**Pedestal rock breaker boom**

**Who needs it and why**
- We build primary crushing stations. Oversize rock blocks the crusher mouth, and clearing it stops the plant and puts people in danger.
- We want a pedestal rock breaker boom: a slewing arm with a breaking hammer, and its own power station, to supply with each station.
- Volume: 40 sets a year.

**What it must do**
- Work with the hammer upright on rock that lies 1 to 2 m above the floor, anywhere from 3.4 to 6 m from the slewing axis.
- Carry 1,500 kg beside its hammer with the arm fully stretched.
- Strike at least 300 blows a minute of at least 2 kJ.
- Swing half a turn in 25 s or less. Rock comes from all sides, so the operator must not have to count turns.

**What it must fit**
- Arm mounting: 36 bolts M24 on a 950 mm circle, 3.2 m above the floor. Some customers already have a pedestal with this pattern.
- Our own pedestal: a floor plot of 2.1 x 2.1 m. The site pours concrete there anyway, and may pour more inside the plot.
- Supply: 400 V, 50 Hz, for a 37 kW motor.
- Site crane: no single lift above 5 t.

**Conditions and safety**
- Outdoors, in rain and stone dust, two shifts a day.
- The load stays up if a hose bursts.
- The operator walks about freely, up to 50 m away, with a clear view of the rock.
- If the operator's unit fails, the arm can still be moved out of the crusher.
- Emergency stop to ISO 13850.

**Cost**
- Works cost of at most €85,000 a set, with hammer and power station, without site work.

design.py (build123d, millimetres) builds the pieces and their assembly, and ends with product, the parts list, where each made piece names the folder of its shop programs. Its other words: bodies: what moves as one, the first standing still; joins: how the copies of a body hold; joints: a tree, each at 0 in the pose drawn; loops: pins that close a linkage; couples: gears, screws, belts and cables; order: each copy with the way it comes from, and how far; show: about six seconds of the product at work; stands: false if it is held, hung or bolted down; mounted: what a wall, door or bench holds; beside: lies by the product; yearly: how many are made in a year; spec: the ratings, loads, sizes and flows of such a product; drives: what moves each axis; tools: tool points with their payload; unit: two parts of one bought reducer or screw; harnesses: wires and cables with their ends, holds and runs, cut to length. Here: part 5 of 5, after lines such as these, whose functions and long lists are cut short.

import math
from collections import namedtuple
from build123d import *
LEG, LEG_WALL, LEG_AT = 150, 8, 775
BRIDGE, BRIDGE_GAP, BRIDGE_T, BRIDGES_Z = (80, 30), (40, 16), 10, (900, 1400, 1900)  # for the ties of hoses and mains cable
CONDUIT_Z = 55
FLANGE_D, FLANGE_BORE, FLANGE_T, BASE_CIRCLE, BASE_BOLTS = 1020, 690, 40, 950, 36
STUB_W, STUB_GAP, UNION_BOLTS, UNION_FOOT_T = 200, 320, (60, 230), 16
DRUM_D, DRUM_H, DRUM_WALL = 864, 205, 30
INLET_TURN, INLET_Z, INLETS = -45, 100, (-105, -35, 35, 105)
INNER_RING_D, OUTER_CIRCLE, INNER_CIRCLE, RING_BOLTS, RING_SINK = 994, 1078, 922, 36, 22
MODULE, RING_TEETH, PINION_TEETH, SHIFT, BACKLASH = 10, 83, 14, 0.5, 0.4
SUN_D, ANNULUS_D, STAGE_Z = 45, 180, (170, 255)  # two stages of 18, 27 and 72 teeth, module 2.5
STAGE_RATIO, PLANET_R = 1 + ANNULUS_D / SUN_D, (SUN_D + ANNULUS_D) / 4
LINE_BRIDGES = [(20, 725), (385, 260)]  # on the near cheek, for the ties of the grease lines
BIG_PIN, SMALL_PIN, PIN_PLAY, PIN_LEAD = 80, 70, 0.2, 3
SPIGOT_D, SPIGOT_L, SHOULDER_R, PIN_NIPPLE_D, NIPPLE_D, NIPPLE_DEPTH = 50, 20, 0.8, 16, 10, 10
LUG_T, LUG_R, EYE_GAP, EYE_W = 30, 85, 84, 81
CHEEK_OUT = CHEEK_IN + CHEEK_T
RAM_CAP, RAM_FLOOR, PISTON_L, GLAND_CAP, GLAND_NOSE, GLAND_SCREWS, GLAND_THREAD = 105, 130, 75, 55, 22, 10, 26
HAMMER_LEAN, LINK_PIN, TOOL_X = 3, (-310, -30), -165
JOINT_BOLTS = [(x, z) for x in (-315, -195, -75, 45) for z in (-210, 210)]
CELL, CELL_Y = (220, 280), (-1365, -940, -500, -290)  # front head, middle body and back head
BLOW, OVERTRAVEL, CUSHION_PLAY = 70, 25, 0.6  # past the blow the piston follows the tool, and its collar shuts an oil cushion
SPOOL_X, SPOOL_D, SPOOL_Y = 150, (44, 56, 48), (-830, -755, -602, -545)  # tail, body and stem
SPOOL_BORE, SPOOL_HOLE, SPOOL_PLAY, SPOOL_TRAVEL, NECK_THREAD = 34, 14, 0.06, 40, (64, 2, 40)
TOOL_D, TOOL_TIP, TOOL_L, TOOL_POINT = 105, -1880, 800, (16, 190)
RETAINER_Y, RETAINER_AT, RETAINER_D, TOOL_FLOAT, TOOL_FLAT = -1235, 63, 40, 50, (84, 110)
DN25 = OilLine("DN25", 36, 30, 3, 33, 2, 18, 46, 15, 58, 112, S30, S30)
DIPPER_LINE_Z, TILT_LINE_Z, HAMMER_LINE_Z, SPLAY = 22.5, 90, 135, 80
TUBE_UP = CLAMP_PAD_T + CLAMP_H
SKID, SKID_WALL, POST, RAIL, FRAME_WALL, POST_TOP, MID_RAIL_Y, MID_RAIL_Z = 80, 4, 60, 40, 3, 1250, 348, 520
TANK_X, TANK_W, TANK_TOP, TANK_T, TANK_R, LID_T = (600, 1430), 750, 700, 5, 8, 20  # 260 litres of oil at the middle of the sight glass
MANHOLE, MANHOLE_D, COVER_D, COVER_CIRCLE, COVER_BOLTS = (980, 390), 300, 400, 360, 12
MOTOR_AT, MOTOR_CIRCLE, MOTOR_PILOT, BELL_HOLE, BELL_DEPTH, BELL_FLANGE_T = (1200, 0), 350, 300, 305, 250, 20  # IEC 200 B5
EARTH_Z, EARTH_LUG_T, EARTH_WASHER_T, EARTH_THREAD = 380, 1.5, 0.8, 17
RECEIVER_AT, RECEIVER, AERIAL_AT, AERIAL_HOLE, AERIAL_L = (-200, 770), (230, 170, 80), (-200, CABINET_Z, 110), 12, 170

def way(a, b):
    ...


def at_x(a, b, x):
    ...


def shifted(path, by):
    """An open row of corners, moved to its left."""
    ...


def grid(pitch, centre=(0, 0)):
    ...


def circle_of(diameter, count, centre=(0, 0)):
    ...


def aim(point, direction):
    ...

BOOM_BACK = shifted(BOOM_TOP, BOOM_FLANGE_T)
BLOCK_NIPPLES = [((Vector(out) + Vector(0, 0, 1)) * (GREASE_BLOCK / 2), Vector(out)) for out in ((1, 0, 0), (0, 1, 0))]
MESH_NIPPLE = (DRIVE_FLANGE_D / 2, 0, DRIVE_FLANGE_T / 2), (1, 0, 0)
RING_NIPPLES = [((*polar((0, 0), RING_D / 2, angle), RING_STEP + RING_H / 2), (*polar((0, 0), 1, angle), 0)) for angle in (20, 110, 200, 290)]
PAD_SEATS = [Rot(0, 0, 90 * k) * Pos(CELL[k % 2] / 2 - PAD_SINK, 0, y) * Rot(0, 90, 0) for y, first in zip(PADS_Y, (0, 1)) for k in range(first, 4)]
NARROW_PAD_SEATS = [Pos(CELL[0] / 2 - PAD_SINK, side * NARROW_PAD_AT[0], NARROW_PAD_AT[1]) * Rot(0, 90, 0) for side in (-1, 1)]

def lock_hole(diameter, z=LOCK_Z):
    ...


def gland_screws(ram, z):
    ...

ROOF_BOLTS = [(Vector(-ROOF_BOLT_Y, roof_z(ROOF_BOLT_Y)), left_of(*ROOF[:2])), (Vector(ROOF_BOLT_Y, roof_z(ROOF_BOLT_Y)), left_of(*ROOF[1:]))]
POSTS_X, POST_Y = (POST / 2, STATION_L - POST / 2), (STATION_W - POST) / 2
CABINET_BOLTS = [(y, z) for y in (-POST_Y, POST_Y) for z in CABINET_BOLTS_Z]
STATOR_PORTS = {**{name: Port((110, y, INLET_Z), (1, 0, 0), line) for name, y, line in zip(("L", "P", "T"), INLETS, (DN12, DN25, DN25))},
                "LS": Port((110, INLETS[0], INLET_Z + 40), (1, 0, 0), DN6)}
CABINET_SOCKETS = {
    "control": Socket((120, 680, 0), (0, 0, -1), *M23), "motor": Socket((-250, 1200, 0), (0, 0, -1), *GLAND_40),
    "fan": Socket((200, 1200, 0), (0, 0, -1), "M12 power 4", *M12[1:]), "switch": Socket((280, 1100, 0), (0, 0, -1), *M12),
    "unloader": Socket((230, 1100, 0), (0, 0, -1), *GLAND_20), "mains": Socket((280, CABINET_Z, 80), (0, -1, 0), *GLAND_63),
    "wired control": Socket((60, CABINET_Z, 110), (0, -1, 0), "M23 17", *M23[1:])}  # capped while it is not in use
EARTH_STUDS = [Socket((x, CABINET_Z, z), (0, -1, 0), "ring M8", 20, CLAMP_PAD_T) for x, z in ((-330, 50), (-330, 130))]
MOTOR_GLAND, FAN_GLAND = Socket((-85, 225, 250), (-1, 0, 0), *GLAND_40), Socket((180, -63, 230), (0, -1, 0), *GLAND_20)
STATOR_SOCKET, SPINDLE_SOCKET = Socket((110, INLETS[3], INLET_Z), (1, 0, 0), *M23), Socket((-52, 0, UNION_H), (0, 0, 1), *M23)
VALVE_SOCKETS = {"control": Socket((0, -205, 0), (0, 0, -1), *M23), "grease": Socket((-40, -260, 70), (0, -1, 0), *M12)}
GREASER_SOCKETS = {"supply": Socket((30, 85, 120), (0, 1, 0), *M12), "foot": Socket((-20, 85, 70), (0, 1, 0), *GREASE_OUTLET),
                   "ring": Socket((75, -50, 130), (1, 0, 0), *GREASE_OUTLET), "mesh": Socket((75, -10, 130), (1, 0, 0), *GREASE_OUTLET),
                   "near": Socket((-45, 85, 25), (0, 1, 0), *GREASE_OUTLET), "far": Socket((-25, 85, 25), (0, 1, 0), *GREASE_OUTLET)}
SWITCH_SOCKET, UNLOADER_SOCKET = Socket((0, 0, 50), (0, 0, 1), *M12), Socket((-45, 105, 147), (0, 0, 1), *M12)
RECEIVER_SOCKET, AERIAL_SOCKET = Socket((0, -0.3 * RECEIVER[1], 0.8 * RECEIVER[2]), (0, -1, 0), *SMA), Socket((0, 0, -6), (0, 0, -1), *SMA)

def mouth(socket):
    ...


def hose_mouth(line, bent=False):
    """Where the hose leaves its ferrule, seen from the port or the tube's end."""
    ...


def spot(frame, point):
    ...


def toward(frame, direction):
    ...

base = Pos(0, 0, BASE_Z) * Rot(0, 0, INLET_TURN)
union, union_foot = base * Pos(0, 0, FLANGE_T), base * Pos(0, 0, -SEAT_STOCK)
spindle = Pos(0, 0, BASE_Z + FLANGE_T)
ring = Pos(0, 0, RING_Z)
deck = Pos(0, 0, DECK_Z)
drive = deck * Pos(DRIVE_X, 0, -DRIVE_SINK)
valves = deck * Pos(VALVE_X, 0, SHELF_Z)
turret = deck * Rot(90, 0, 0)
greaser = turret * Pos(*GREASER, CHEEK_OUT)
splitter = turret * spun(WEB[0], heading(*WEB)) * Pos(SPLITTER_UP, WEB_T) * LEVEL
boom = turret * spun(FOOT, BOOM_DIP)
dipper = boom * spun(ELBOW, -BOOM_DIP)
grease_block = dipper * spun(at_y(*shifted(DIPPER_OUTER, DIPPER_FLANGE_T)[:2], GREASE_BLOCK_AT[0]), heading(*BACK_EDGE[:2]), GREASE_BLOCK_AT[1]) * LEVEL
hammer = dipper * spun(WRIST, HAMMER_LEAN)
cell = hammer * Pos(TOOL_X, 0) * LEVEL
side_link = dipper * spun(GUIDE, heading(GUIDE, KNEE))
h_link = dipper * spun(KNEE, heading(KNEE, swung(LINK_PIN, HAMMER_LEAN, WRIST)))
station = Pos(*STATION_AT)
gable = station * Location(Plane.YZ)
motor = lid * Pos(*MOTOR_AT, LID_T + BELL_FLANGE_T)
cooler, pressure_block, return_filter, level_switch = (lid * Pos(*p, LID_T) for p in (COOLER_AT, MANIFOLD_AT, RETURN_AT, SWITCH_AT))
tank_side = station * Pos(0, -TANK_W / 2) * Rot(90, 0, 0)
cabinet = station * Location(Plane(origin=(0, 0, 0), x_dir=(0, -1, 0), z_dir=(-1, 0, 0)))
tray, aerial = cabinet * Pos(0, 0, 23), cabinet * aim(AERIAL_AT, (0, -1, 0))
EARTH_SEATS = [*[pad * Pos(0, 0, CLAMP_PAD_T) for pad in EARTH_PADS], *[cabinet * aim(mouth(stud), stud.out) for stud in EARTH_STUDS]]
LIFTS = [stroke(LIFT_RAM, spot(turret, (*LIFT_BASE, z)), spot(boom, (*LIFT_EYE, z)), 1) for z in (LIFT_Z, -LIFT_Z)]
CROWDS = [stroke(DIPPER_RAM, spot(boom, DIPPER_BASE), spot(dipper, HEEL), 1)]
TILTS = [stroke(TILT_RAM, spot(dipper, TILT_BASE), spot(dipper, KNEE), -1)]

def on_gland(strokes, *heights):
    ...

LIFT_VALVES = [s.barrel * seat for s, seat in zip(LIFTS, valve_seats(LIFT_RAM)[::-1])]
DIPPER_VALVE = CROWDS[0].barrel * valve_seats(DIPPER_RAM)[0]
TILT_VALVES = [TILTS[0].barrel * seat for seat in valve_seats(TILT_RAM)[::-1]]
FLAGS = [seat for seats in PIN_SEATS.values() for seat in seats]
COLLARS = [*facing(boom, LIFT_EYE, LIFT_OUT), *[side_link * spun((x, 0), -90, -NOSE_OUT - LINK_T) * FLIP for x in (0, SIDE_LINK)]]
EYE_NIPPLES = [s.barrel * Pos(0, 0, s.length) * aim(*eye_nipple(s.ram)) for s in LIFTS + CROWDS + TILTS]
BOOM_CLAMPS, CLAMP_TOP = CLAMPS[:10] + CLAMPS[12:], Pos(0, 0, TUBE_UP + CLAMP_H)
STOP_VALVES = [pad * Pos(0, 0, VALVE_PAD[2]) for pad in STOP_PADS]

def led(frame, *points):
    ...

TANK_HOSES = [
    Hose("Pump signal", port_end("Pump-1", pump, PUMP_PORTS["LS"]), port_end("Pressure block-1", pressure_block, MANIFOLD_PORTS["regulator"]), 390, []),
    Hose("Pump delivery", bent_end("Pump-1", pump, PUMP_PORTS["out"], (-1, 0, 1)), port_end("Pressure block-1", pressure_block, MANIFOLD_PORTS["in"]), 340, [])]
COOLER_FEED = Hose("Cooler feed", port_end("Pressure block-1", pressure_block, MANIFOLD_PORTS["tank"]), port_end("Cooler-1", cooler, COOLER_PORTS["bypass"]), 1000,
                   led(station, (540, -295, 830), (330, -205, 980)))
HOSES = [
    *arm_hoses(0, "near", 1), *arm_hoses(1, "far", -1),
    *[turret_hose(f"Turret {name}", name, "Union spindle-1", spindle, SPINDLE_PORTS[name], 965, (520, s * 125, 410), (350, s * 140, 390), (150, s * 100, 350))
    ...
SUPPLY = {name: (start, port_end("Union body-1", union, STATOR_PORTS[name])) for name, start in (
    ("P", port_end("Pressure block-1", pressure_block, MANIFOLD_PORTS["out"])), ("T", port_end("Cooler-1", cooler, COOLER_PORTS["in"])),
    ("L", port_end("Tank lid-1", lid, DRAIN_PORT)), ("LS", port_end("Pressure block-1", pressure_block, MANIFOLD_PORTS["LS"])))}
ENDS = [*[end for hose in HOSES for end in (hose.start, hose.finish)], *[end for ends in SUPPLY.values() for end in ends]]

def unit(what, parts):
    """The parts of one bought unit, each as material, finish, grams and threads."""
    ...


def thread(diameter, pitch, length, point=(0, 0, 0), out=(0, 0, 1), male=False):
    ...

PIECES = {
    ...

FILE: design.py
    **unit("star-delta starter and control cabinet 37 kW 400 V, IP55, wired", {
        "Cabinet": ("steel", "#d3d5d2 paint", 23500, *[thread(10, 1.5, 16, (*p, 0), (0, 0, -1)) for p in CABINET_BOLTS],
                    *[thread(8, 1.25, EARTH_THREAD, mouth(s), s.out) for s in EARTH_STUDS]),
        "Cabinet door": ("steel", "#d3d5d2 paint", 10100), "Gear tray": ("steel", "zinc steel", 13100), "Main breaker": ("PA6", "black plastic", 1900),
        "Branch breaker": ("PA6", "grey plastic", 350), "Contactor": ("PA6", "grey plastic", 1200), "Overload relay": ("PA6", "grey plastic", 500),
        "Power supply": ("aluminium", "aluminium", 1000), "Safety relay": ("PA6", "yellow plastic", 300),
        "Receiver and valve driver": ("PA6", "black plastic", 1600), "Aerial": ("PA6", "black plastic", 30), "Terminal row": ("PA6", "grey plastic", 1200),
        "Phase lamp": ("PC", "#7a1418 plastic", 30), "Isolator knob": ("PA6", "black plastic", 120), "Emergency stop": ("PA6", "red plastic", 80),
        "Red button": ("PA6", "red plastic", 50), "Green button": ("PA6", "green plastic", 50), "Door lock": ("zinc", "chrome", 60),
        "Key switch": ("PA6", "black plastic", 90)}),
    **unit("radio remote control with two joysticks and stop button", {
        "Remote body": ("PA6", "black plastic", 1400), "Remote top": ("PA6", "yellow plastic", 500), "Joystick": ("rubber NBR", "black rubber", 150),
        "Remote stop": ("PA6", "red plastic", 40)})}


def copies(text):
    """Names from a list such as "Deck-1, Cheek-1..2"."""
    names = []
    for item in text.split(","):
        name, _, numbers = item.strip().rpartition("-")
        first, _, last = numbers.partition("..")
        names += [f"{name}-{k}" for k in range(int(first), int(last or first) + 1)]
    return names


def fitting(end, kind=None):
    kind = kind or end.kind
    return f"{kind}-{[other is end for other in ENDS if kind in (other.kind, other.adaptor)].index(True) + 1}"


def barrel_parts(name, k=1):
    return copies(f"{name} barrel-{k}, {name} gland-{k}, {name} rod seal-{3 * k - 2}..{3 * k}, {name} eye bearing-{2 * k - 1}")


def gland_set(key):
    before = GLAND_SCREWS * list(CYLINDERS).index(key)
    return copies(f"Gland screw-{before + 1}..{before + GLAND_SCREWS}")


def head_bearing(name, k):
    return "Knee eye bearing-1" if name == "Tilt" else f"{name} eye bearing-{2 * k}"


def rod_parts(name, k=1):
    return copies(f"{name} rod-{k}, {name} piston-{k}, {name} piston seal-{3 * k - 2}..{3 * k}, {name} rod eye-{k}, {head_bearing(name, k)}")

# Each flagged pin with its flag, bolt and nipple, in the order of FLAGS
PIN_SETS = [[name for name in names if name] for names in zip(
    copies("Foot pin-1, Lift base pin-1..2, Elbow pin-1, Cylinder pin-1..3, Link pin-1, Knee pin-1, Bracket pin-1..2"),
    copies("Turret flag-1..3, Arm flag-1..6, Bracket flag-1..2"), copies("Flag bolt-1..11"), [*copies("Pin nipple-1..8"), None, *copies("Pin nipple-9..10")])]
CYLINDERS = {"near lift": ("Lift", 1, LIFTS[0], "turret", "boom"), "far lift": ("Lift", 2, LIFTS[1], "turret", "boom"),
             "dipper": ("Dipper", 1, CROWDS[0], "boom", "dipper"), "tilt": ("Tilt", 1, TILTS[0], "dipper", "side links")}
HOLDING = {"near lift": [("Lift holding valve-1", "Twin valve screw-1..2", LIFT_VALVES[0])], "far lift": [("Lift holding valve-2", "Twin valve screw-3..4", LIFT_VALVES[1])],
           "dipper": [("Dipper holding valve-1", "Twin valve screw-5..6", DIPPER_VALVE)],
           "tilt": [("Tilt holding valve-1", "Single valve screw-1..2", TILT_VALVES[0]), ("Tilt holding valve-2", "Single valve screw-3..4", TILT_VALVES[1])]}


def pinned(*indices):
    return [name for k in indices for name in PIN_SETS[k]]


BODIES = {
    "base": copies("Base flange-1"),
    "turret": copies("""Deck-1, Deck plug-1..3, Cheek-1..2, Outer lug-1..2, Cheek rib-1..4, Turret web-1, Turret tie-1, Cheek collar-1..2, Turret flag post-1, Union fork-1,
        Fork bolt-1..4, Union spindle-1, Outer ring-1, Upper ring seal-1, Outer ring bolt-1..36, Ring nipple-1..4, Shelf-1, Shelf arm-1..2, Shelf bolt-1..4, Valve bank-1,
        Valve bolt-1..4, Lift splitter-1, Splitter bolt-1..2, Grease pump-1, Grease pump keypad-1, Grease pot-1, Grease pump bolt-1..2, Reducer housing-1,
        Reducer annulus-1, Taper roller bearing-1..2, Output seal-1, Slew motor-1, Brake plate-1..3, Brake piston-1, Drive bolt-1..12, Mesh nipple-1, Local stop-1,
        Large shim-1..2, Line bridge-1..2""") + pinned(0, 1, 2),
    "pinion": copies("Pinion-1, Pinion cap-1, Pinion bolt-1, Output shaft-1, Second planet-1..3"),
    "first carrier": copies("First carrier-1, First planet-1..3"),
    "motor barrel": copies("Motor barrel-1, Brake disc-1..3"),
    "boom": copies("""Boom rear side-1..2, Boom foot side-1..2, Crown baffle-1, Lift doubler-1..2, Tube post-1..2, Clamp pad-13..14, Clamp cover-7..8, Clamp bolt-13..14,
        Boom side-1..2, Boom top-1, Boom belly-1, Foot baffle-1, Rear baffle-1, Front baffle-1, Nose baffle-1, Foot boss-1, Cross tube-1, Fork doubler-1..2,
        Fork boss-1..2, Boom flag post-1, Boom lug-1..2, Lift pin-1, Lock bolt-1, End collar-1..2, Cross bolt-1..2, Cross nut-1..2, Large bush-1..2, Large dust seal-1..2,
        Large thrust washer-1..2, Dipper tube-1..2, Tilt tube near-1, Tilt tube far-1, Hammer tube near-1, Hammer tube far-1, Clamp pad-1..10, Outer clamp half-1..20,
        Middle clamp half-1..4, Clamp bar-1..2, Clamp cover-1..4, Clamp bolt-1..10, Boom front side-1..2, Large shim-3..4, Side block-1..3""") + pinned(3, 4),
    "dipper": copies("""Dipper side-1..2, Dipper nose side-1..2, Dipper back-1, Dipper belly-1, Upper baffle-1, Lower baffle-1, Elbow boss-1, Nose boss-1..2, Heel plate-1..2,
        Large bush-3..4, Large dust seal-3..4, Large thrust washer-3..4, Small bush-1..4, Small dust seal-1..4, Small thrust washer-1..4, Side tube-1..2, Clamp pad-11..12,
        Side clamp half-1..4, Clamp cover-5..6, Clamp bolt-11..12, Valve pad-1..2, Stop valve-1..2, Stop valve bolt-1..4,
        Grease block-1, Block nipple-1..2""") + pinned(5, 6),
    "side links": copies("Side link-1..2, Link collar-1, Knee collar-1, Cross bolt-3..4, Cross nut-3..4") + pinned(7, 8),
    "H-link": copies("""Link bar-1..2, Link web-1, Knee boss-1..2, Knee nipple-1..2, Knee bush-1..2, Large dust seal-5..8, Large thrust washer-5..6,
        Nose boss-3, Small bush-5..6, Small dust seal-5..6, Small thrust washer-5..6"""),
    "hammer": copies("""Bracket plate-1, Bracket cheek-1..2, Bracket collar-1..4, Bracket strap-1..2, Bracket rib-1..4, Case flange-1, Case side-1..2, Case back-1,
        Case front-1, Case sole-1, Case rib-1..8, Wear plate-1..4, Case plug-1..2, Joint bolt-1..8, Joint nut-1..8, Low buffer-1, Top buffer-1, Guide pad-1..7, Front head-1,
        Middle body-1, Back head-1, Through bolt-1..4, Seal carrier-1, Accumulator-1, Tool bush-1..2, Tool retainer-1..2, Retainer stop pin-1..2,
        Narrow pad-1..2, Pad stop-1..2, Pad rib-1..5, Tool nipple-1, Joint washer-1..16, Small shim-1..4, Bush pin-1..2""") + pinned(9, 10),
    "pump set": copies("Motor rotor-1, Coupling-1, Pump shaft-1"),
    "tool": copies("Moil point-1"),
    "striker": copies("Striking piston-1"),
    "spool": copies("Reversing spool-1"),
    **{f"{key} barrel": barrel_parts(name, k) + gland_set(key) + [copy for valve, screws, _ in HOLDING[key] for copy in (valve, *copies(screws))]
       for key, (name, k, *_) in CYLINDERS.items()},
    **{f"{key} rod": [*rod_parts(name, k), f"Eye nipple-{n}"] for n, (key, (name, k, *_)) in enumerate(CYLINDERS.items(), 1)}}
for members in BODIES.values():
    members += [fitting(end, kind) for end in ENDS if end.host in members for kind in (end.kind, end.adaptor) if kind]


def joined(kind, these, those):
    """Each of these to each of those."""
    return [[a, b, kind] for a in copies(these) for b in copies(those)]


def paired(kind, these, those):
    """These to those in turn, an equal number to each."""
    these, those = copies(these), copies(those)
    return [[a, those[k * len(those) // len(these)], kind] for k, a in enumerate(these)]


# Welds are MAG. The side plates' butt seams are welded flat from one face, gouged back to sound metal and welded from the other. Cross tube and fork bosses
# are welded through the boom's sides from both faces while the box is open, dressed flush outside, and then welded into the bevels of their doublers.
# The cheeks are welded to the deck in their bevels. The rest are fillets, and butt seams at mitres; the toes at the horns' tips and the doublers' tails are
# ground smooth. The end baffles are welded all round and seal the boxes; the inner ones are welded on three edges, and the belly closes on the fourth.
# Bolts in tapped holes are set with thread locker; from M16 they are class 10.9.
# The hammer's joint has bare faces and washers of 300 HV, and each bolt is drawn to 230 kN.
JOINS = [
    *paired("weld", "Stand leg-1..4", "Stand shoe-1..4"), *paired("weld", "Leg cap-1..4", "Stand leg-1..4"),
    *paired("weld", "Stand beam-1..4", "Leg cap-1..4"), *paired("weld", "Stand beam-1..4", "Leg cap-2..4, Leg cap-1"),
    *paired("weld", "Stand beam-1..4", "Stand beam-2..4, Stand beam-1"), *joined("weld", "Girder hub-1", "Girder web-1..4"),
    *joined("weld", "Stand cross-1", "Leg cap-1..4, Stand beam-1..4, Girder hub-1, Girder web-1..4"),
    *paired("weld", "Stand gusset-1..8", "Stand beam-1..4"), *paired("weld", "Stand gusset-8, Stand gusset-1..7", "Stand leg-1..4"),
    *joined("weld", "Stand top-1", "Stand beam-1..4, Girder hub-1, Girder web-1..4, Riser-1"), *joined("weld", "Stand seat-1", "Riser-1"),
    *joined("weld", "Tie bridge-1..3", "Stand leg-4"), *paired("weld", "Tie bridge-4..5", "Stand leg-3, Stand leg-2"),
    *joined("weld", "Base drum-1", "Base flange-1, Ring seat-1"), *joined("weld", "Pan ledge-1", "Ring seat-1"),
    *joined("weld", "Grease pan-1", "Pan wall-1, Pan boss-1"), *joined("press", "Pan seal-1", "Pan wall-1"),
    *joined("weld", "Deck-1", "Cheek-1..2, Outer lug-1..2, Cheek rib-1..4, Turret web-1"), *joined("weld", "Cheek-1..2", "Turret web-1, Turret tie-1"),
    *paired("weld", "Cheek rib-1..4", "Cheek-1..2"), *paired("weld", "Cheek collar-1..2", "Cheek-1..2"), *joined("weld", "Turret flag post-1, Line bridge-1..2", "Cheek-1"),
    *joined("weld", "Shelf-1", "Shelf arm-1..2"), *joined("press", "Deck plug-1..3", "Deck-1"),
    *joined("weld", "Boom front side-1..2, Boom side-1..2, Boom rear side-1..2, Boom foot side-1..2, Foot baffle-1, Nose baffle-1", "Boom top-1, Boom belly-1"),
    *paired("weld", "Boom side-1..2, Boom foot side-1..2", "Boom rear side-1..2, Boom rear side-1..2"), *paired("weld", "Lift doubler-1..2", "Boom side-1..2"),
    *paired("weld", "Boom front side-1..2", "Boom side-1..2"), *joined("weld", "Boom front side-1..2", "Nose baffle-1"),
    *joined("weld", "Boom side-1..2", "Crown baffle-1, Front baffle-1, Cross tube-1"), *joined("weld", "Boom rear side-1..2", "Rear baffle-1"),
    *joined("weld", "Boom foot side-1..2", "Foot baffle-1, Foot boss-1"), *joined("weld", "Boom top-1", "Rear baffle-1, Crown baffle-1, Front baffle-1"),
    *joined("weld", "Lift doubler-1..2", "Cross tube-1"), *paired("weld", "Fork doubler-1..2, Clamp pad-13..14", "Tube post-1..2, Tube post-1..2"),
    *paired("weld", "Fork doubler-1..2, Fork boss-1..2", "Boom front side-1..2, Boom front side-1..2"), *paired("weld", "Fork boss-1..2", "Fork doubler-1..2"),
    *joined("weld", "Fork doubler-1..2", "Boom top-1, Boom belly-1"), *joined("weld", "Side block-1..3", "Boom side-2"),
    *joined("weld", "Boom flag post-1", "Fork doubler-1"), *joined("weld", "Boom top-1", "Boom lug-1..2, Clamp pad-1..10"),
    *joined("weld", "Dipper side-1..2, Dipper nose side-1..2, Lower baffle-1", "Dipper back-1, Dipper belly-1"),
    *paired("weld", "Dipper side-1..2", "Dipper nose side-1..2"), *joined("weld", "Dipper back-1", "Upper baffle-1, Dipper belly-1"),
    *joined("weld", "Dipper side-1..2", "Upper baffle-1, Elbow boss-1"), *joined("weld", "Dipper nose side-1..2", "Lower baffle-1, Nose boss-1..2"),
    *joined("weld", "Dipper belly-1, Dipper back-1", "Heel plate-1..2"), *joined("weld", "Grease block-1", "Dipper back-1"),
    *paired("weld", "Clamp pad-11, Valve pad-1, Clamp pad-12, Valve pad-2", "Dipper side-1..2"),
    *joined("weld", "Link bar-1..2", "Link web-1, Nose boss-3"), *paired("weld", "Knee boss-1..2", "Link bar-1..2"),
    *[[pin, flag, "weld"] for pin, flag, *_ in PIN_SETS],
    *[join for kind, name in (("press", "bush"), ("press", "dust seal"), ("glue", "thrust washer")) for join in (
        *paired(kind, f"Large {name}-1..4", "Foot boss-1, Elbow boss-1"), *paired(kind, f"Small {name}-1..6", "Nose boss-1..3"))],
    *[join for kind, names in (("press", "Knee bush-1..2"), ("press", "Large dust seal-5..6"), ("press", "Large dust seal-7..8"), ("glue", "Large thrust washer-5..6"))
      for join in paired(kind, names, "Knee boss-1..2")],
    *joined("weld", "Bracket plate-1", "Bracket cheek-1..2, Bracket rib-1..4"), *paired("weld", "Bracket rib-1..4", "Bracket cheek-1..2"),
    *paired("weld", "Bracket collar-1..4", "Bracket cheek-1..2, Bracket cheek-1..2"), *paired("weld", "Bracket strap-1..2", "Bracket cheek-1..2"),
    *joined("weld", "Case side-1..2", "Case back-1, Case front-1"), *joined("weld", "Case flange-1, Case sole-1", "Case side-1..2, Case back-1, Case front-1"),
    *joined("weld", "Case flange-1", "Case rib-1..8"), *paired("weld", "Case rib-1..6", "Case side-2, Case side-1"),
    *joined("weld", "Case back-1", "Case rib-7..8"), *paired("weld", "Pad stop-1..2", "Case side-1..2"),
    *joined("weld", "Pad rib-1..5", "Case side-1..2"), *joined("weld", "Pad rib-1..2", "Case front-1"), *joined("weld", "Pad rib-3..5", "Case back-1"),
    *paired("weld", "Wear plate-1..4", "Case side-1, Case front-1, Case side-2, Case back-1"), *paired("press", "Case plug-1..2", "Case side-1..2"),
    *joined("press", "Tool bush-1..2, Bush pin-1..2, Retainer stop pin-1..2", "Front head-1"), *joined("press", "Seal carrier-1", "Middle body-1"),
    *[join for name, k, *_ in CYLINDERS.values() for join in paired("press", f"{name} eye bearing-{2 * k - 1}, {head_bearing(name, k)}", f"{name} barrel-{k}, {name} rod eye-{k}")],
    *joined("press", "Coupling-1", "Motor rotor-1"),
    *joined("clamp", "Dipper tube-1..2", "Middle clamp half-1..4"), *paired("clamp", "Side clamp half-1..4", "Side tube-1..2, Side tube-1..2"),
    *[[half, f"{line} tube {side}-1", "clamp"] for k, side in enumerate(("near", "far")) for half in copies("Outer clamp half-1..20")[k::2] for line in ("Tilt", "Hammer")],
    # Cutting rings bite into the tubes under nuts that can be undone
    *paired("crimp", "Side tube-1..2", "Stop valve-1..2"),
    *[[fitting(end), end.host, "crimp"] for end in ENDS if end.kind.startswith("Tube")],
    *joined("weld", "Long skid-1..2", "Short skid-1..2, Tank bearer-1, Tank shell-1"), *paired("weld", "Front post-1..2, Rear post-1..2", "Long skid-1..2, Long skid-1..2"),
    *paired("weld", "Front post-1..2, Rear post-1..2", "Eave rail-1..2, Eave rail-1..2"), *paired("weld", "Front post-1..2, Rear post-1..2", "Rafter-1..2"),
    *paired("weld", "Mid rail-1..2", "Front post-1..2"), *joined("weld", "Mid rail-1..2", "Tank end-1"),
    *paired("weld", "Frame earth pad-1, Stand earth pad-1", "Front post-1, Stand leg-3"),
    *joined("weld", "Tank shell-1", "Tank end-1..2, Tank lid-1, Cleaning ring-1, Drain boss-1"), *joined("weld", "Tank lid-1", "Tank end-1..2")]

ABOVE, BELOW, NEAR, FAR, FRONT, REAR = (0, 0, 1), (0, 0, -1), (0, -1, 0), (0, 1, 0), (-1, 0, 0), (1, 0, 0)


def hinge(name, on, moves, point, axis, reach=None):
    return {"name": name, "type": "hinge", "on": on, "moves": moves, "at": point, "axis": axis, **({"range": reach} if reach else {})}


def slide(name, on, moves, frame, reach):
    return {"name": name, "type": "slide", "on": on, "moves": moves, "at": frame.position, "axis": toward(frame, ABOVE), "range": reach}


JOINTS = [
    hinge("slew", "base", "turret", ring.position, ABOVE, [-180, 180]),  # ring and rotary union have no stop, and turn on past this
    hinge("lift", "turret", "boom", boom.position, FAR, [-35, 55]),
    hinge("dipper", "boom", "dipper", dipper.position, NEAR, [-56, 59]),
    hinge("tilt", "dipper", "hammer", hammer.position, NEAR, [-58, 92]),
    hinge("side links", "dipper", "side links", side_link.position, NEAR),
    hinge("H-link", "side links", "H-link", h_link.position, NEAR),
    *[hinge(name, "turret", name, spot(drive, (0, 0, z)), ABOVE) for name, z in (("pinion", 0), ("first carrier", STAGE_Z[0]), ("motor barrel", STAGE_Z[1]))],
    *[joint for key, (_, _, s, foot, _) in CYLINDERS.items() for joint in (
        hinge(f"{key} barrel", foot, f"{key} barrel", s.barrel.position, NEAR),
        slide(f"{key} rod", f"{key} barrel", f"{key} rod", on_gland([s], 0)[0], [s.ram.closed - s.length, s.ram.closed + s.ram.stroke - s.length]))],
    hinge("pump set", "base", "pump set", spot(motor, (0, 0, 70)), ABOVE),  # its motor runs it steadily at 1470 rpm
    {**slide("tool", "hammer", "tool", cell * Pos(0, 0, RETAINER_Y), [0, TOOL_FLOAT]), "holds_by": "load"},
    {**slide("spool", "hammer", "spool", cell * Pos(SPOOL_X, 0, sum(SPOOL_Y[1:3]) / 2), [0, SPOOL_TRAVEL]), "holds_by": "load"},
    slide("strike", "hammer", "striker", cell * Pos(0, 0, CELL_Y[1]), [-OVERTRAVEL, BLOW])]


def put(names, side, travel=300):
    return {"put": [names] if names[0] == "@" else copies(names) if isinstance(names, str) else names, "from": side, "travel": travel}


def one_by_one(names, side, travel=300):
    return [put(name, side, travel) for name in copies(names)]


def both_sides(names, travel=300):
    """Near and far copies in turn."""
    return [put(name, (NEAR, FAR)[k % 2], travel) for k, name in enumerate(copies(names))]


def along(names, places, travel=100):
    return [put(name, toward(place, ABOVE), travel) for name, place in zip(copies(names), places)]


def group(name, *steps):
    return {"group": name, "steps": list(steps)}


def drive_pin(k):
    pin, flag, bolt, *nipples = PIN_SETS[k]
    out = toward(FLAGS[k], ABOVE)
    return [group(pin, put(pin, out), put(flag, out, 40), *[put(nipple, out, 20) for nipple in nipples]), put("@" + pin, out, 520), put(bolt, out, 60)]


def bushed(size, first, last):
    return [step for part in ("bush", "dust seal", "thrust washer") for step in both_sides(f"{size} {part}-{first}..{last}", 120)]


def fit_adaptors(*hosts):
    return [put(fitting(end, end.adaptor), toward(end.seat, ABOVE), 2 * end.line.stud) for end in ENDS if end.adaptor and end.host.startswith(hosts)]


def fit_nuts(*hosts):
    return [put(fitting(end), toward(end.place, ABOVE), 2 * end.line.stud) for end in ENDS if end.host.startswith(hosts)]


def fit_ends(*hosts):
    return fit_adaptors(*hosts) + fit_nuts(*hosts)


def dressed(key):
    """A cylinder with its valves and hose ends on."""
    name, k, s, *_ = CYLINDERS[key]
    return group(f"{key} cylinder", put(barrel_parts(name, k) + rod_parts(name, k), ABOVE),
                 *tucked(", ".join(gland_set(key)), toward(s.barrel, (0, 0, 60)), outward(s.barrel, gland_screws(s.ram, 0))),
                 *[step for valve, screws, seat in HOLDING[key] for step in (put(valve, toward(seat, ABOVE)), put(screws, toward(seat, ABOVE)), *fit_ends(valve))])


def tucked(names, lift, outs):
    """Each comes in sideways under what overhangs it, then along its axis."""
    return [{"put": [name], "path": [lift, out]} for name, out in zip(copies(names), outs)]


def by_manhole(name, place, travel):
    """It comes into the tank through the cleaning opening."""
    off = toward(place, ABOVE) * travel
    return {"put": [name], "path": [off, (spot(tank_side, MANHOLE).X - spot(place, (0, 0, travel + DN25.length / 2)).X, 0, 0), (0, -TANK_W, 0)]}


def outward(frame, points, reach=300):
    return [toward(frame, point).normalized() * reach for point in points]


# Cylinders come with their gland screws tight; a crane holds each link, and each rod is drawn out to meet its pin
ORDER = [
    put("Stand shoe-1..4", ABOVE), put("Stand leg-1..4", ABOVE), put("Leg cap-1..4", ABOVE),
    *one_by_one("Stand beam-1..4, Stand cross-1, Girder hub-1", ABOVE), put("Girder web-1..4", ABOVE),
    *[put(f"Stand gusset-{2 * k + 1}..{2 * k + 2}", side) for k, side in enumerate((FAR, FRONT, NEAR, REAR))],
    put("Tie bridge-1..5, Stand earth pad-1", FRONT), put("Stand top-1", ABOVE),
    group("riser", *one_by_one("Riser-1, Stand seat-1", ABOVE)), put("@riser", ABOVE),  # faced and tapped as a unit, then levelled on the stand and welded
    group("base", *one_by_one("Base flange-1, Base drum-1, Ring seat-1, Pan ledge-1", ABOVE)),
    put("@base", ABOVE), *tucked("Base bolt-1..36", (0, 0, 90), outward(base, circle_of(BASE_CIRCLE, BASE_BOLTS))),
    group("grease pan", *one_by_one("Grease pan-1, Pan wall-1", ABOVE), *one_by_one("Pan boss-1, Drain plug-2", BELOW), put("Pan seal-1", ABOVE)),
    put("@grease pan", ABOVE), put("Pan bolt-1..12", ABOVE),
    put("Inner ring-1, Outer ring-1, Ball row-1, Lower ring seal-1, Upper ring seal-1", ABOVE), put("Inner ring screw-1..36", ABOVE),
    *along("Ring nipple-1..4", [aim(*nipple) for nipple in RING_NIPPLES]),
    group("turret", *one_by_one("Deck-1, Turret web-1", ABOVE), *both_sides("Cheek-1..2"), put("Turret tie-1", REAR), put("Outer lug-1..2", ABOVE),
          put("Cheek rib-1..2", NEAR), put("Cheek rib-3..4", FAR), *both_sides("Cheek collar-1..2, Turret flag post-1"), put("Line bridge-1..2", NEAR)),
    put("@turret", ABOVE), *tucked("Outer ring bolt-1..36", (0, 0, -130), outward(ring, circle_of(OUTER_CIRCLE, RING_BOLTS))),
    group("union", put("Union carrier-1", ABOVE), put("Union body-1, Union spindle-1", ABOVE),
          *tucked("Union bolt-1..4", (0, 0, 35), outward(base, grid(UNION_BOLTS))), *fit_adaptors("Union body", "Union spindle")),
    put("@union", BELOW, 1100), put("Carrier bolt-1..4", BELOW, 600), *fit_nuts("Union body"),
    {"put": ["Union fork-1"], "path": [(0, 0, 100), (800, 0, 0)]}, put("Fork bolt-1..4", ABOVE, 50), put("Deck plug-1..3", ABOVE), *fit_nuts("Union spindle"),
    group("slew drive", put("""Reducer housing-1, Reducer annulus-1, Output shaft-1, Taper roller bearing-1..2, Output seal-1, Second planet-1..3, First carrier-1,
          First planet-1..3, Slew motor-1, Motor barrel-1, Brake disc-1..3, Brake plate-1..3, Brake piston-1""", ABOVE),
          *one_by_one("Pinion-1, Pinion cap-1, Pinion bolt-1", BELOW)),
    {"put": ["@slew drive"], "path": [(0, 0, 178), (600, 0, 0)]}, put("Drive bolt-1..12", ABOVE, 70), put("Mesh nipple-1", REAR), *fit_ends("Slew motor"),
    put("Lift splitter-1", toward(splitter, ABOVE), 600), put("Splitter bolt-1..2", toward(splitter, ABOVE)), *fit_ends("Lift splitter"),
    group("valve shelf", put("Shelf-1", ABOVE), put("Shelf arm-1..2", BELOW), group("valve bank", put("Valve bank-1, Local stop-1", ABOVE), *fit_adaptors("Valve bank")),
          put("@valve bank", ABOVE), put("Valve bolt-1..4", ABOVE), *fit_nuts("Valve bank")),
    put("@valve shelf", REAR), *both_sides("Shelf bolt-1..4"), put("Grease pump-1, Grease pump keypad-1, Grease pot-1", NEAR), put("Grease pump bolt-1..2", NEAR),

    group("boom", *[group(f"boom side {k}", *one_by_one(f"Boom front side-{k}, Boom side-{k}, Boom rear side-{k}, Boom foot side-{k}", REAR)) for k in (1, 2)],
          put("@boom side 2", FAR), put("Foot baffle-1, Rear baffle-1, Crown baffle-1, Front baffle-1, Nose baffle-1", NEAR), put("@boom side 1", NEAR),
          put("Foot boss-1, Cross tube-1", NEAR, 500), *both_sides("Fork boss-1..2, Lift doubler-1..2, Fork doubler-1..2"),
          put("Boom top-1", ABOVE, 1300), put("Boom belly-1", BELOW, 900), put("Boom lug-1..2, Clamp pad-1..10", ABOVE),
          *both_sides("Tube post-1..2, Clamp pad-13..14, Boom flag post-1"), put("Side block-1..3", FAR), *bushed("Large", 1, 2),
          *along("Outer clamp half-1..8, Middle clamp half-1..2, Outer clamp half-17..18", BOOM_CLAMPS),
          put("Dipper tube-1..2, Tilt tube near-1, Tilt tube far-1, Hammer tube near-1, Hammer tube far-1", ABOVE, 1000),
          *along("Outer clamp half-9..16, Middle clamp half-3..4, Outer clamp half-19..20", BOOM_CLAMPS),
          *along("Clamp cover-1..4, Clamp bar-1..2, Clamp cover-7..8", BOOM_CLAMPS[4:]),
          *along("Clamp bolt-1..10, Clamp bolt-13..14", BOOM_CLAMPS), *fit_ends("Dipper tube", "Tilt tube", "Hammer tube")),
    dressed("near lift"), put("@near lift cylinder", FRONT, 500), *drive_pin(1), dressed("far lift"), put("@far lift cylinder", FRONT, 500), *drive_pin(2),
    put("@boom", ABOVE, 500), put("Large shim-1..2", ABOVE), *drive_pin(0),
    put("Lift pin-1", NEAR, 750), put("Lock bolt-1", toward(boom, lock_hole(BIG_PIN)[1]), 900),
    *both_sides("End collar-1..2"), put("Cross bolt-1..2", toward(boom, REAR)), put("Cross nut-1..2", toward(boom, FRONT)), *along("Eye nipple-1..2", EYE_NIPPLES),

    group("dipper", *[group(f"dipper side {k}", *one_by_one(f"Dipper side-{k}, Dipper nose side-{k}", BELOW)) for k in (1, 2)],
          put("@dipper side 2", FAR), put("Upper baffle-1, Lower baffle-1", NEAR), put("@dipper side 1", NEAR),
          put("Dipper back-1", FRONT, 500), put("Dipper belly-1", (1, 0, 1), 800), put("Elbow boss-1, Nose boss-1..2", NEAR), *both_sides("Heel plate-1..2"),
          *both_sides("Clamp pad-11..12, Valve pad-1..2"), put("Grease block-1", FRONT), *bushed("Large", 3, 4), *bushed("Small", 1, 4),
          *along("Block nipple-1..2", [grease_block * aim(*nipple) for nipple in BLOCK_NIPPLES])),
    put("@dipper", FRONT, 500), put("Large shim-3..4", FRONT, 600), *drive_pin(3),
    dressed("dipper"), put("@dipper cylinder", ABOVE, 900), *drive_pin(4), *drive_pin(5),
    dressed("tilt"), put("@tilt cylinder", FRONT), *drive_pin(6), *along("Eye nipple-3..4", EYE_NIPPLES[2:]),
    group("H-link", put("Link web-1", FRONT), *both_sides("Link bar-1..2, Knee boss-1..2, Nose boss-3"), *bushed("Small", 5, 6),
          *both_sides("Knee bush-1..2, Large dust seal-5..6, Large thrust washer-5..6", 120),
          *[{"put": [f"Large dust seal-{k}"], "path": [Vector(side) * (EYE_GAP / 2), toward(h_link, FRONT) * 300]} for k, side in ((7, FAR), (8, NEAR))],
          put("Knee nipple-1..2", toward(h_link, FRONT), 50)),
    put("@H-link", FRONT), *both_sides("Side link-1..2"), *drive_pin(7), *drive_pin(8),
    put("Link collar-1, Knee collar-1", FAR), put("Cross bolt-3..4", toward(COLLARS[2], REAR), 150), put("Cross nut-3..4", toward(COLLARS[2], FRONT), 50),

    group("hammer", put("Case side-2", FAR), put("Case back-1, Case front-1", NEAR), put("Case side-1", NEAR),
          put("Pad stop-1..2", toward(cell, ABOVE)), put("Case flange-1", toward(cell, ABOVE)),
          put("Case sole-1", toward(cell, BELOW)), put("Case rib-1..3", FAR), put("Case rib-4..6", NEAR), put("Case rib-7..8", toward(cell, FRONT)),
          *[put(f"Wear plate-{k + 1}", toward(cell, side)) for k, side in enumerate((NEAR, REAR, FAR, FRONT))],
          put("Pad rib-1..2", toward(cell, REAR)), put("Pad rib-3..5", toward(cell, FRONT)),
          put("Low buffer-1", toward(cell, ABOVE), 1300),
          group("power cell", put("""Front head-1, Middle body-1, Back head-1, Through bolt-1..4, Striking piston-1, Seal carrier-1, Reversing spool-1, Accumulator-1,
                Tool bush-1..2, Bush pin-1..2""", ABOVE), *along("Guide pad-1..7, Narrow pad-1..2", [cell * seat for seat in PAD_SEATS + NARROW_PAD_SEATS])),
          put("@power cell", toward(cell, ABOVE), 1300), put("Top buffer-1", toward(cell, ABOVE)),
          group("bracket", put("Bracket plate-1", ABOVE), *both_sides("Bracket cheek-1..2, Bracket collar-1..4, Bracket strap-1..2"), put("Bracket rib-1..2", NEAR),
                put("Bracket rib-3..4", FAR)),
          put("@bracket", toward(cell, ABOVE)),
          *[step for names, lift in (("Joint washer-1..8", -10), ("Joint bolt-1..8", -110), ("Joint washer-9..16", 50), ("Joint nut-1..8", 45))
            for step in tucked(names, toward(cell, (0, 0, lift)), [(0, z, 0) for _, z in JOINT_BOLTS])],
          put("Moil point-1", toward(cell, BELOW), 400), put("Tool retainer-1..2", NEAR, 400), put("Retainer stop pin-1..2", toward(cell, REAR), 400),
          put("Tool nipple-1", toward(cell, FRONT)), *both_sides("Case plug-1..2")),
    put("@hammer", FRONT, 800), put("Small shim-1..2", REAR), *drive_pin(9), put("Small shim-3..4", FRONT), *drive_pin(10),
    *both_sides("Side clamp half-1..2, Side tube-1..2, Side clamp half-3..4, Clamp cover-5..6, Clamp bolt-11..12"),
    put("Stop valve-1..2", toward(STOP_VALVES[0], REAR), 100), put("Stop valve bolt-1..2", NEAR), put("Stop valve bolt-3..4", FAR),
    *fit_ends("Side tube", "Stop valve", "Middle body"),

    group("power station", *one_by_one("Long skid-1, Short skid-1..2, Long skid-2, Tank bearer-1", ABOVE),
          group("tank", put("Tank shell-1", ABOVE), put("Tank end-1", FRONT), put("Tank end-2", REAR), put("Cleaning ring-1, Drain boss-1", NEAR), put("Tank lid-1", ABOVE)),
          put("@tank", ABOVE), put("Mid rail-1..2", FRONT, 700), put("Front post-1..2, Rear post-1..2", ABOVE, 800),
          put("Eave rail-1..2, Rafter-1..2", ABOVE), put("Frame earth pad-1", FRONT),
          put("Sight glass-1, Drain plug-1", NEAR), {"put": copies("Sight glass nut-1..2"), "path": [(0, TANK_W / 2, 0), (0, 0, 1500)]},
          group("pump set", put("Pump motor-1, Motor rotor-1", BELOW), *one_by_one("Coupling-1, Bell housing-1", BELOW), put("Pump-1, Pump shaft-1", BELOW),
                put("Pump bolt-1..2, Strainer-1", BELOW), *fit_adaptors("Pump-")),
          put("@pump set", ABOVE, 1600), *tucked("Motor bolt-1..4", (0, 0, 60), [(0, math.copysign(500, y), 0) for _, y in circle_of(MOTOR_CIRCLE, 4)]),
          put("Cooler-1, Level switch-1", ABOVE, 1400), put("Lid bolt-1..4", ABOVE, 1000),
          group("pressure block", put("Pressure block-1", ABOVE), *fit_adaptors("Pressure block")),
          {"put": ["@pressure block"], "path": [(0, 0, 105), (0, -400, 0)]},
          *tucked("Lid bolt-5, Lid bolt-7", (0, 0, 35), 2 * [(0, -400, 0)]), put("Lid bolt-6, Lid bolt-8", ABOVE, 1000), *tucked("Filler breather-1", (0, 0, 30), [(0, -400, 0)]),
          *tucked("Return filter-1", (0, 0, 330), [(0, 400, 0)]), *tucked("Lid bolt-9..12", (0, 0, 115), 4 * [(0, 400, 0)]),
          *fit_ends("Cooler", "Return filter", "Tank lid"), *[put(fitting(end), FRONT, 50) for end in (SUPPLY["P"][0], COOLER_FEED.start, SUPPLY["LS"][0])],
          *[by_manhole(fitting(end), end.place, travel) for hose in TANK_HOSES for end, travel in ((hose.start, 60), (hose.finish, 260))],
          *one_by_one("Cleaning gasket-1, Cleaning cover-1", NEAR), put("Cover bolt-1..12", NEAR),
          put("""Cabinet-1, Cabinet door-1, Gear tray-1, Main breaker-1, Contactor-1..3, Overload relay-1, Power supply-1, Safety relay-1, Receiver and valve driver-1,
              Aerial-1, Branch breaker-1..2, Terminal row-1, Phase lamp-1..3, Isolator knob-1, Emergency stop-1, Red button-1..3, Green button-1, Door lock-1..2,
              Key switch-1""", FRONT),
          put("Cabinet bolt-1..4", REAR, 100), put("Roof-1", ABOVE, 500),
          *[put(f"Roof bolt-{2 * k + 1}..{2 * k + 2}", toward(gable, out), 50) for k, (_, out) in enumerate(ROOF_BOLTS)]),
    put("@power station", NEAR, 1000), *along("Earth lock washer-1..4", EARTH_SEATS), *along("Earth bolt-1..4", EARTH_SEATS),
    put("Remote body-1, Remote top-1, Joystick-1..2, Remote stop-1", ABOVE)]


def hose_socket(end):
    place = end.place * hose_mouth(end.line, end.bent)
    return {"on": end.host, "drawn": fitting(end), "by": "fitting", "at": place.position, "out": toward(place, ABOVE)}


def hose_cable(line, start, finish):
    return {"kind": f"black hydraulic hose {line.name}, compact, 350 bar", "d": line.hose, "from": start, "to": finish}


def plugged(copy, frame, socket):
    return {"on": copy, "by": socket.by, "at": spot(frame, mouth(socket)), "out": toward(frame, socket.out)}


def from_cabinet(name):
    return plugged("Cabinet-1", cabinet, CABINET_SOCKETS[name])


def on_nipple(copy, place):
    return {"on": copy, "by": "fitting", "at": spot(place, (0, 0, 10.5)), "out": toward(place, ABOVE)}


def lug(k, out):
    return {"on": f"Earth bolt-{k + 1}", "by": "ring M8", "at": EARTH_SEATS[k].position, "out": out, "row": toward(EARTH_SEATS[k], ABOVE)}


def earth_lead(name, start, finish, length):
    return {"name": name, "ends": {"a": start, "b": finish}, "runs": [["a", length, "b"]], "wires": [["PE", "a.1", "b.1", "16 mm2 green-yellow"]]}


def tie(copy, frame, point, direction):
    return {"tie": copy, "at": spot(frame, point), "along": direction}


LAID_AFTER = {hose.name: fitting(TANK_HOSES[-1].finish) for hose in TANK_HOSES}  # through the cleaning opening, before it is shut
# Lines, and branches of the supply bundle, that lie against a plate's edge have a spiral guard
GUARDED = ("Elbow loop, tilt near", "Elbow loop, tilt far", "Lift feed A", "Lift feed B", "Turret LS", "Valve cable", "Lift eye grease line far",
           "station P", "station LS", "base C", "base LS")


def laid(name, *via):
    return {"via": list(via), "cover": "spiral"} if name in GUARDED else list(via)


def lead(name, start, finish, run, cable, holds=None):
    return {"name": name, "ends": {"a": start, "b": finish}, "holds": holds or {}, "runs": [laid(name, "a", *run, "b")], "cables": [{**cable, "from": "a", "to": "b"}],
            **({"after": LAID_AFTER[name]} if name in LAID_AFTER else {})}


def cable(kind, diameter, nets, amps, colours=None):
    colours = colours or ["green-yellow" if net == "PE" else "black" for net in nets]
    return {"kind": kind, "d": diameter, "cores": [[net, str(pin), str(pin), colour, amps * (net != "PE")] for pin, (net, colour) in enumerate(zip(nets, colours), 1)]}


# Supply rails, all switched in the cabinet:
#   400 V 50 Hz, 75 A, from the site by the mains cable, through isolator and breaker.
#     Pump motor: star-delta contactors and overload relay, 40 A in each of six cores of the motor cable. Cooler fan: own breaker, 0.8 A, fan cable.
#   24 V DC, 10 A, from the cabinet's power supply, through the safety relay.
#     Nine valve coils: valve driver, fused outputs of 1 A each, by the control cable, the slip ring and the valve cable. Grease pump: 1.7 A, on from the valve bank by its own cable.
#     Unloading valve: 1 A by the unloader cable; once the motor runs in delta, it shuts while a valve is worked by radio or wired control, and all the time in local working.
#     Oil level and temperature contacts: inputs of the safety relay, by the switch cable. The slew brake is let off by oil from the slew section.
#   Station frame and stand each have an earth lead from the cabinet; the control cable's earth core goes on through the slip ring to the turret.
#   The stop buttons on cabinet, valve bank (two loops, four cores of the control cable) and remote, and a lost radio link, drop the safety relay, and with it
#   the contactors and the valve supply. The receiver's aerial is under the cabinet.
#   Local working: the key switch takes the receiver out of the safety loop and cuts off the nine coils. The green button then starts the motor, and the
#   hand levers stroke the pump through the load signal.
#   Wired working: the key switch puts the wired control's stop button in the safety loop in place of the receiver. The control plugs in under the cabinet,
#   and its buttons work the coils of slew, lift, dipper and tilt through the valve driver, at a low set speed. Unplugged, it holds the loop open.
#   It is bought with eight spring-return buttons, a stop button, 15 m of cable and a 17-pin plug, and is kept in a case, so it isn't drawn.
CONTROL = cable("16x1 cable", 12.7, ["0V", *[f"{axis}_{coil}" for axis in ("SLEW", "LIFT", "DIPPER", "TILT") for coil in "AB"], "HAMMER", "GREASE",
                                     *[f"STOP{loop}_{end}" for loop in (1, 2) for end in ("OUT", "BACK")], "PE"], 1)
CONTROL["cores"][0][4], CONTROL["cores"][10][4] = 6.7, 1.7
GREASE_HOSE = {"kind": "black PA hose 6x3", "d": 6}
SENSOR_COLOURS = ["brown", "white", "blue"]
BUNDLE_X, CONDUIT_X, RAIL_UNDER = LEG_AT - LEG / 2 - BRIDGE[1] - 37, -LEG_AT - LEG / 2 - BRIDGE[1] - 34, POST_TOP - 1.5 * RAIL


def on_line_bridge(k, aside, direction):
    x, y = LINE_BRIDGES[k]
    return tie(f"Line bridge-{k + 1}", turret, (x + aside, y, CHEEK_OUT + BRIDGE[1] + 3.5), direction)


def eye_grease_line(k, side, s):
    """From the pump up the near cheek, in a loop over the boom's foot, and along the hammer's tube to a lift rod's eye."""
    run, out = shifted(BOOM_BACK, TUBE_UP)[:0:-1], s * (HAMMER_LINE_Z + DN25.tube / 2 + GREASE_HOSE["d"])
    holds = {"cheek": on_line_bridge(0, -3.5 * s, ABOVE),
             **{name: tie(f"Hammer tube {side}-1", boom, (*at_x(*run, x), out), toward(boom, way(*run)))
                for name, x in (("low", -900), ("middle", -1260), ("high", -1620))}}
    loop = [1360, spot(turret, (-50, 1200, 210))] if s > 0 else [1550, *led(turret, (10, 1150, 170), (-220, 1280, -130), (-480, 1340, -190))]
    return lead(f"Lift eye grease line {side}", plugged("Grease pump-1", greaser, GREASER_SOCKETS[side]), on_nipple(f"Eye nipple-{k + 1}", EYE_NIPPLES[k]),
                [132, "cheek", *loop, "low", 410, "middle", 410, "high", 590], GREASE_HOSE, holds)


HARNESSES = [
    *[lead(hose.name, hose_socket(hose.start), hose_socket(hose.finish), [hose.length, *hose.via], hose_cable(hose.start.line, "a", "b")) for hose in HOSES],
    {"name": "Supply bundle",
     "ends": {**{f"{side} {name}": hose_socket(end) for name, ends in SUPPLY.items() for side, end in zip(("station", "base"), ends)},
              "station C": from_cabinet("control"), "base C": plugged("Union body-1", union, STATOR_SOCKET)},
     "holds": {"gather": {"at": spot(station, (280, 250, 400)), "along": (0.2, 0.8, -0.5)},
               **{f"leg {k}": tie(f"Tie bridge-{k}", Pos(), (BUNDLE_X, -LEG_AT, z), ABOVE) for k, z in enumerate(BRIDGES_Z, 1)},
               "part": {"at": (640, -740, 3220), "along": (-0.4, 0.7, 0.6)}},
     "runs": [*[[f"station {name}", length, "gather"] for name, length in zip("TLC", (650, 1000, 580))],
              *[laid(end, end, length, spot(station, point), "gather") for end, length, point in (("station P", 1050, (520, -280, 755)), ("station LS", 1200, (480, -330, 780)))],
              {"via": ["gather", 1800, (-200, -850, 260), (350, -780, 300), "leg 1", 500, "leg 2", 500, "leg 3", 1450, (670, -920, 2550), (690, -930, 2900), "part"], "cover": "spiral"},
              *[laid(f"base {name}", "part", length, spot(union, (DRUM_D / 2, y, INLET_Z)), f"base {name}") for name, y, length in zip("LPTC", INLETS, (850, 820, 830, 880))],
              laid("base LS", "part", 890, spot(union, (DRUM_D / 2, *STATOR_PORTS["LS"].at[1:])), "base LS")],
     "cables": [*[hose_cable(ends[0].line, f"station {name}", f"base {name}") for name, ends in SUPPLY.items()], {**CONTROL, "from": "station C", "to": "base C"}]},
    lead("Valve cable", {**plugged("Union spindle-1", spindle, SPINDLE_SOCKET), "after": "Deck plug-1"}, plugged("Valve bank-1", valves, VALVE_SOCKETS["control"]),
         [1160, *led(deck, (30, -70, 250), (200, -150, 230), (480, -150, 260), (650, -200, 480))], CONTROL),

    lead("Grease pump cable", plugged("Valve bank-1", valves, VALVE_SOCKETS["grease"]), plugged("Grease pump-1", greaser, GREASER_SOCKETS["supply"]),
         [710, *led(deck, (400, -390, 800), (180, -350, 760))], cable("2x0.75 cable", 6, ["GREASE", "0V"], 1.7, SENSOR_COLOURS[::2])),
    lead("Foot grease line", plugged("Grease pump-1", greaser, GREASER_SOCKETS["foot"]), on_nipple("Pin nipple-1", FLAGS[0] * Pos(0, 0, SPIGOT_L)),
         [330], GREASE_HOSE),
    lead("Ring grease line", plugged("Grease pump-1", greaser, GREASER_SOCKETS["ring"]), on_nipple("Ring nipple-4", ring * aim(*RING_NIPPLES[3]) * Pos(0, 0, -1)),
         [680, *led(deck, (150, -420, 250), (160, -560, 40))], GREASE_HOSE),
    lead("Mesh grease line", plugged("Grease pump-1", greaser, GREASER_SOCKETS["mesh"]), on_nipple("Mesh nipple-1", drive * aim(*MESH_NIPPLE)),
         [450, spot(deck, (300, -345, 460)), "cheek", 540, *led(deck, (470, -230, 90), (580, -70, 25))], GREASE_HOSE, {"cheek": on_line_bridge(1, 0, BELOW)}),
    eye_grease_line(0, "near", 1), eye_grease_line(1, "far", -1),
    lead("Heel grease line", on_nipple("Block nipple-1", grease_block * aim(*BLOCK_NIPPLES[0])), on_nipple("Eye nipple-3", EYE_NIPPLES[2]),
         [1550, *led(dipper, (-520, 100, -110), (-440, 640, -50))], GREASE_HOSE),
    lead("Motor cable", from_cabinet("motor"), plugged("Pump motor-1", motor, MOTOR_GLAND),
         [470, "rail", 780], cable("7x16 cable", 24, ["U1", "V1", "W1", "U2", "V2", "W2", "PE"], 40), {"rail": tie("Eave rail-1", station, (480, POST_Y - RAIL / 2 - 12.5, 1210), REAR)}),
    lead("Fan cable", from_cabinet("fan"), plugged("Cooler-1", cooler, FAN_GLAND),
         [345, "front", 300, "rear", 605], cable("4x1.5 cable", 9, ["FAN_U", "FAN_V", "FAN_W", "PE"], 0.8),
         {name: tie("Eave rail-2", station, (x, RAIL / 2 + 5 - POST_Y, 1210), REAR) for name, x in (("front", 350), ("rear", 650))}),
    lead("Switch cable", from_cabinet("switch"), plugged("Level switch-1", level_switch, SWITCH_SOCKET),
         [305, "front", 300, "rear", 565], cable("3x0.34 cable", 5, ["+24V", "OIL_HOT", "OIL_LOW"], 0.1, SENSOR_COLOURS),
         {name: tie("Eave rail-2", station, (x, -POST_Y, RAIL_UNDER - 3), REAR) for name, x in (("front", 300), ("rear", 600))}),
    lead("Unloader cable", from_cabinet("unloader"), {**plugged("Pressure block-1", pressure_block, UNLOADER_SOCKET), "keyed": "coding B"},
         [425, "front", 300, "rear", 520], cable("2x0.75 cable", 6, ["LOAD", "0V"], 1, SENSOR_COLOURS[::2]),
         {name: tie("Eave rail-2", station, (x, 12 - POST_Y, RAIL_UNDER - 3.5), REAR) for name, x in (("front", 400), ("rear", 700))}),
    lead("Aerial cable", plugged("Receiver and valve driver-1", tray * Pos(*RECEIVER_AT), RECEIVER_SOCKET), plugged("Aerial-1", aerial, AERIAL_SOCKET),
         [148], {"kind": "coax RG174", "d": 2.8}),
    {"name": "Mains cable",
     "ends": {"a": from_cabinet("mains"), "b": {"by": "open", "at": (-1050, 1250, 35), "out": (0.5, -0.85, 0)}},
     "holds": {side: tie(f"Tie bridge-{k}", Pos(), (CONDUIT_X, y, CONDUIT_Z), FAR) for side, k, y in (("near", 4, -LEG_AT), ("far", 5, LEG_AT))},
     "runs": [{"via": ["a", 1100, "near", 2 * LEG_AT, "far", 500, "b"], "cover": "conduit 50"}],
     "cables": [{**cable("4x35 cable", 28, ["L1", "L2", "L3", "PE"], 72, ["brown", "black", "grey", "green-yellow"]), "from": "a", "to": "b"}]},
    earth_lead("Frame earth", lug(2, FAR), lug(0, ABOVE), 130), earth_lead("Stand earth", lug(3, FAR), lug(1, NEAR), 340)]
BLOWS = 3 * [{"move": {"strike": BLOW, "tool": TOOL_FLOAT}, "seconds": 0.1}, {"move": {"spool": SPOOL_TRAVEL}, "seconds": 0.05},
             {"move": {"strike": 0}, "seconds": 0.05}, {"move": {"strike": -OVERTRAVEL / 2, "tool": TOOL_FLOAT - OVERTRAVEL / 2, "spool": 0}, "seconds": 0.05}]

product = {
    "name": "Pedestal rock breaker boom",
    "yearly": 40,
    "pieces": PIECES,
    "bodies": BODIES,
    "joins": JOINS,
    "joints": JOINTS,
    "loops": [{"between": ["H-link", "hammer"], "at": spot(hammer, LINK_PIN), "axis": NEAR},
              *[{"between": [f"{key} rod", head], "at": spot(s.barrel, (0, 0, s.length)), "axis": NEAR} for key, (_, _, s, _, head) in CYLINDERS.items()]],
    "couples": [{"follows": "pinion", "drive": "slew", "ratio": -RING_TEETH / PINION_TEETH, "between": ["Pinion-1", "Inner ring-1"]},
                {"follows": "first carrier", "drive": "pinion", "ratio": STAGE_RATIO, "between": ["First carrier-1", "Second planet-1"], "unit": True},
                {"follows": "motor barrel", "drive": "first carrier", "ratio": STAGE_RATIO, "between": ["Motor barrel-1", "First planet-1"], "unit": True}],
    # The pump holds 20 bar over the load signal, and so gives only what the spools ask: up to 104 L/min at 195 bar, above that as much as 37 kW allow. It cuts
    # off at 345; the block's relief is set 20 above that, and opens only if the regulator sticks. In pauses the open unloader lets the full flow go round
    # through cooler and filter, as does all other return oil.
    # Each spool passes, at full stroke, the flow for its axis's speed, and less to a rod side, so that no line carries more back than it does out.
    # Slew: 18 L/min and 80 cm3 through 148:1 at 80%, rated at 200 bar, relief 250.
    # Lift pushes with 200 bar (relief 250), dipper with 190 (205) and tilt with 255 (280); these two pull with 315 (345). Their holding valves are the brakes.
    # Fully out and at relief, the dipper's and the tilt cylinder are 3.9 and 4.1 times under their buckling loads.
    # Over their ranges the levers run 0.61 - 0.84 - 0.59 m (lift), 0.32 - 0.60 - 0.33 (dipper) and 0.17 - 0.33 - 0.125 (tilt). Each rating is the least over
    # the range, in the direction that raises the load there; that of lift is for both cylinders, though only the near one is named
    # Striker: 150 bar (relief 190) on its lower shoulder; 350 blows a minute of 2.5 kJ.
    "drives": [{"joint": "slew", "by": ["Slew motor-1", "Motor barrel-1"], "rated": 30000, "peak": 37500, "speed": 9, "brake": True},
               {"joint": "lift", "by": ["Lift barrel-1", "Lift piston-1"], "rated": 288000, "peak": 360000, "speed": 5, "brake": True},
               {"joint": "dipper", "by": ["Dipper barrel-1", "Dipper piston-1"], "rated": 100000, "peak": 110000, "speed": 8, "brake": True},
               {"joint": "tilt", "by": ["Tilt barrel-1", "Tilt piston-1"], "rated": 36000, "peak": 39500, "speed": 12, "brake": True},
               {"joint": "strike", "by": ["Middle body-1", "Striking piston-1"], "rated": 37000, "peak": 48000, "speed": 12000}],
    "tools": [{"on": "Case sole-1", "at": spot(cell, (0, 0, TOOL_TIP)), "payload_kg": 1500}],
    "harnesses": HARNESSES,
    "order": ORDER,
    "show": [{"move": {"lift": 28, "dipper": -22, "tilt": 47}, "seconds": 1.3},
             {"move": {"slew": -45, "lift": 18, "dipper": -42, "tilt": 57}, "seconds": 1.3},
             {"move": {"lift": -5, "tilt": 34, "tool": TOOL_FLOAT}, "seconds": 0.8}, *BLOWS,
             {"move": {"slew": 15, "lift": 42, "dipper": 25, "tilt": 14, "tool": 0, "strike": 0}, "seconds": 1.5},
             {"move": {"lift": -2, "dipper": 18, "tilt": -23, "tool": TOOL_FLOAT}, "seconds": 1.1}, *BLOWS,
             {"move": {"slew": 0, "lift": 6, "dipper": 0, "tilt": 0, "tool": 0, "strike": 0}, "seconds": 0.8},
             {"move": {"lift": 0}, "seconds": 0.4}],
    "stands": False,
    # The site's M24 anchors hold the shoes; the power station only stands on its skids, by its own weight
    "mounted": copies("Stand shoe-1..4, Long skid-1..2"),
    "beside": copies("Remote body-1, Remote top-1, Joystick-1..2, Remote stop-1"),
    # The mass is an estimate: boom unit 4,500 kg, hammer 950, dry power station 900 and stand 1,400.
    "spec": {"grams": 7750000, "volts": 400, "watts": 37000, "mates": [["Base flange-1", f"PCD {BASE_CIRCLE}"]]}}
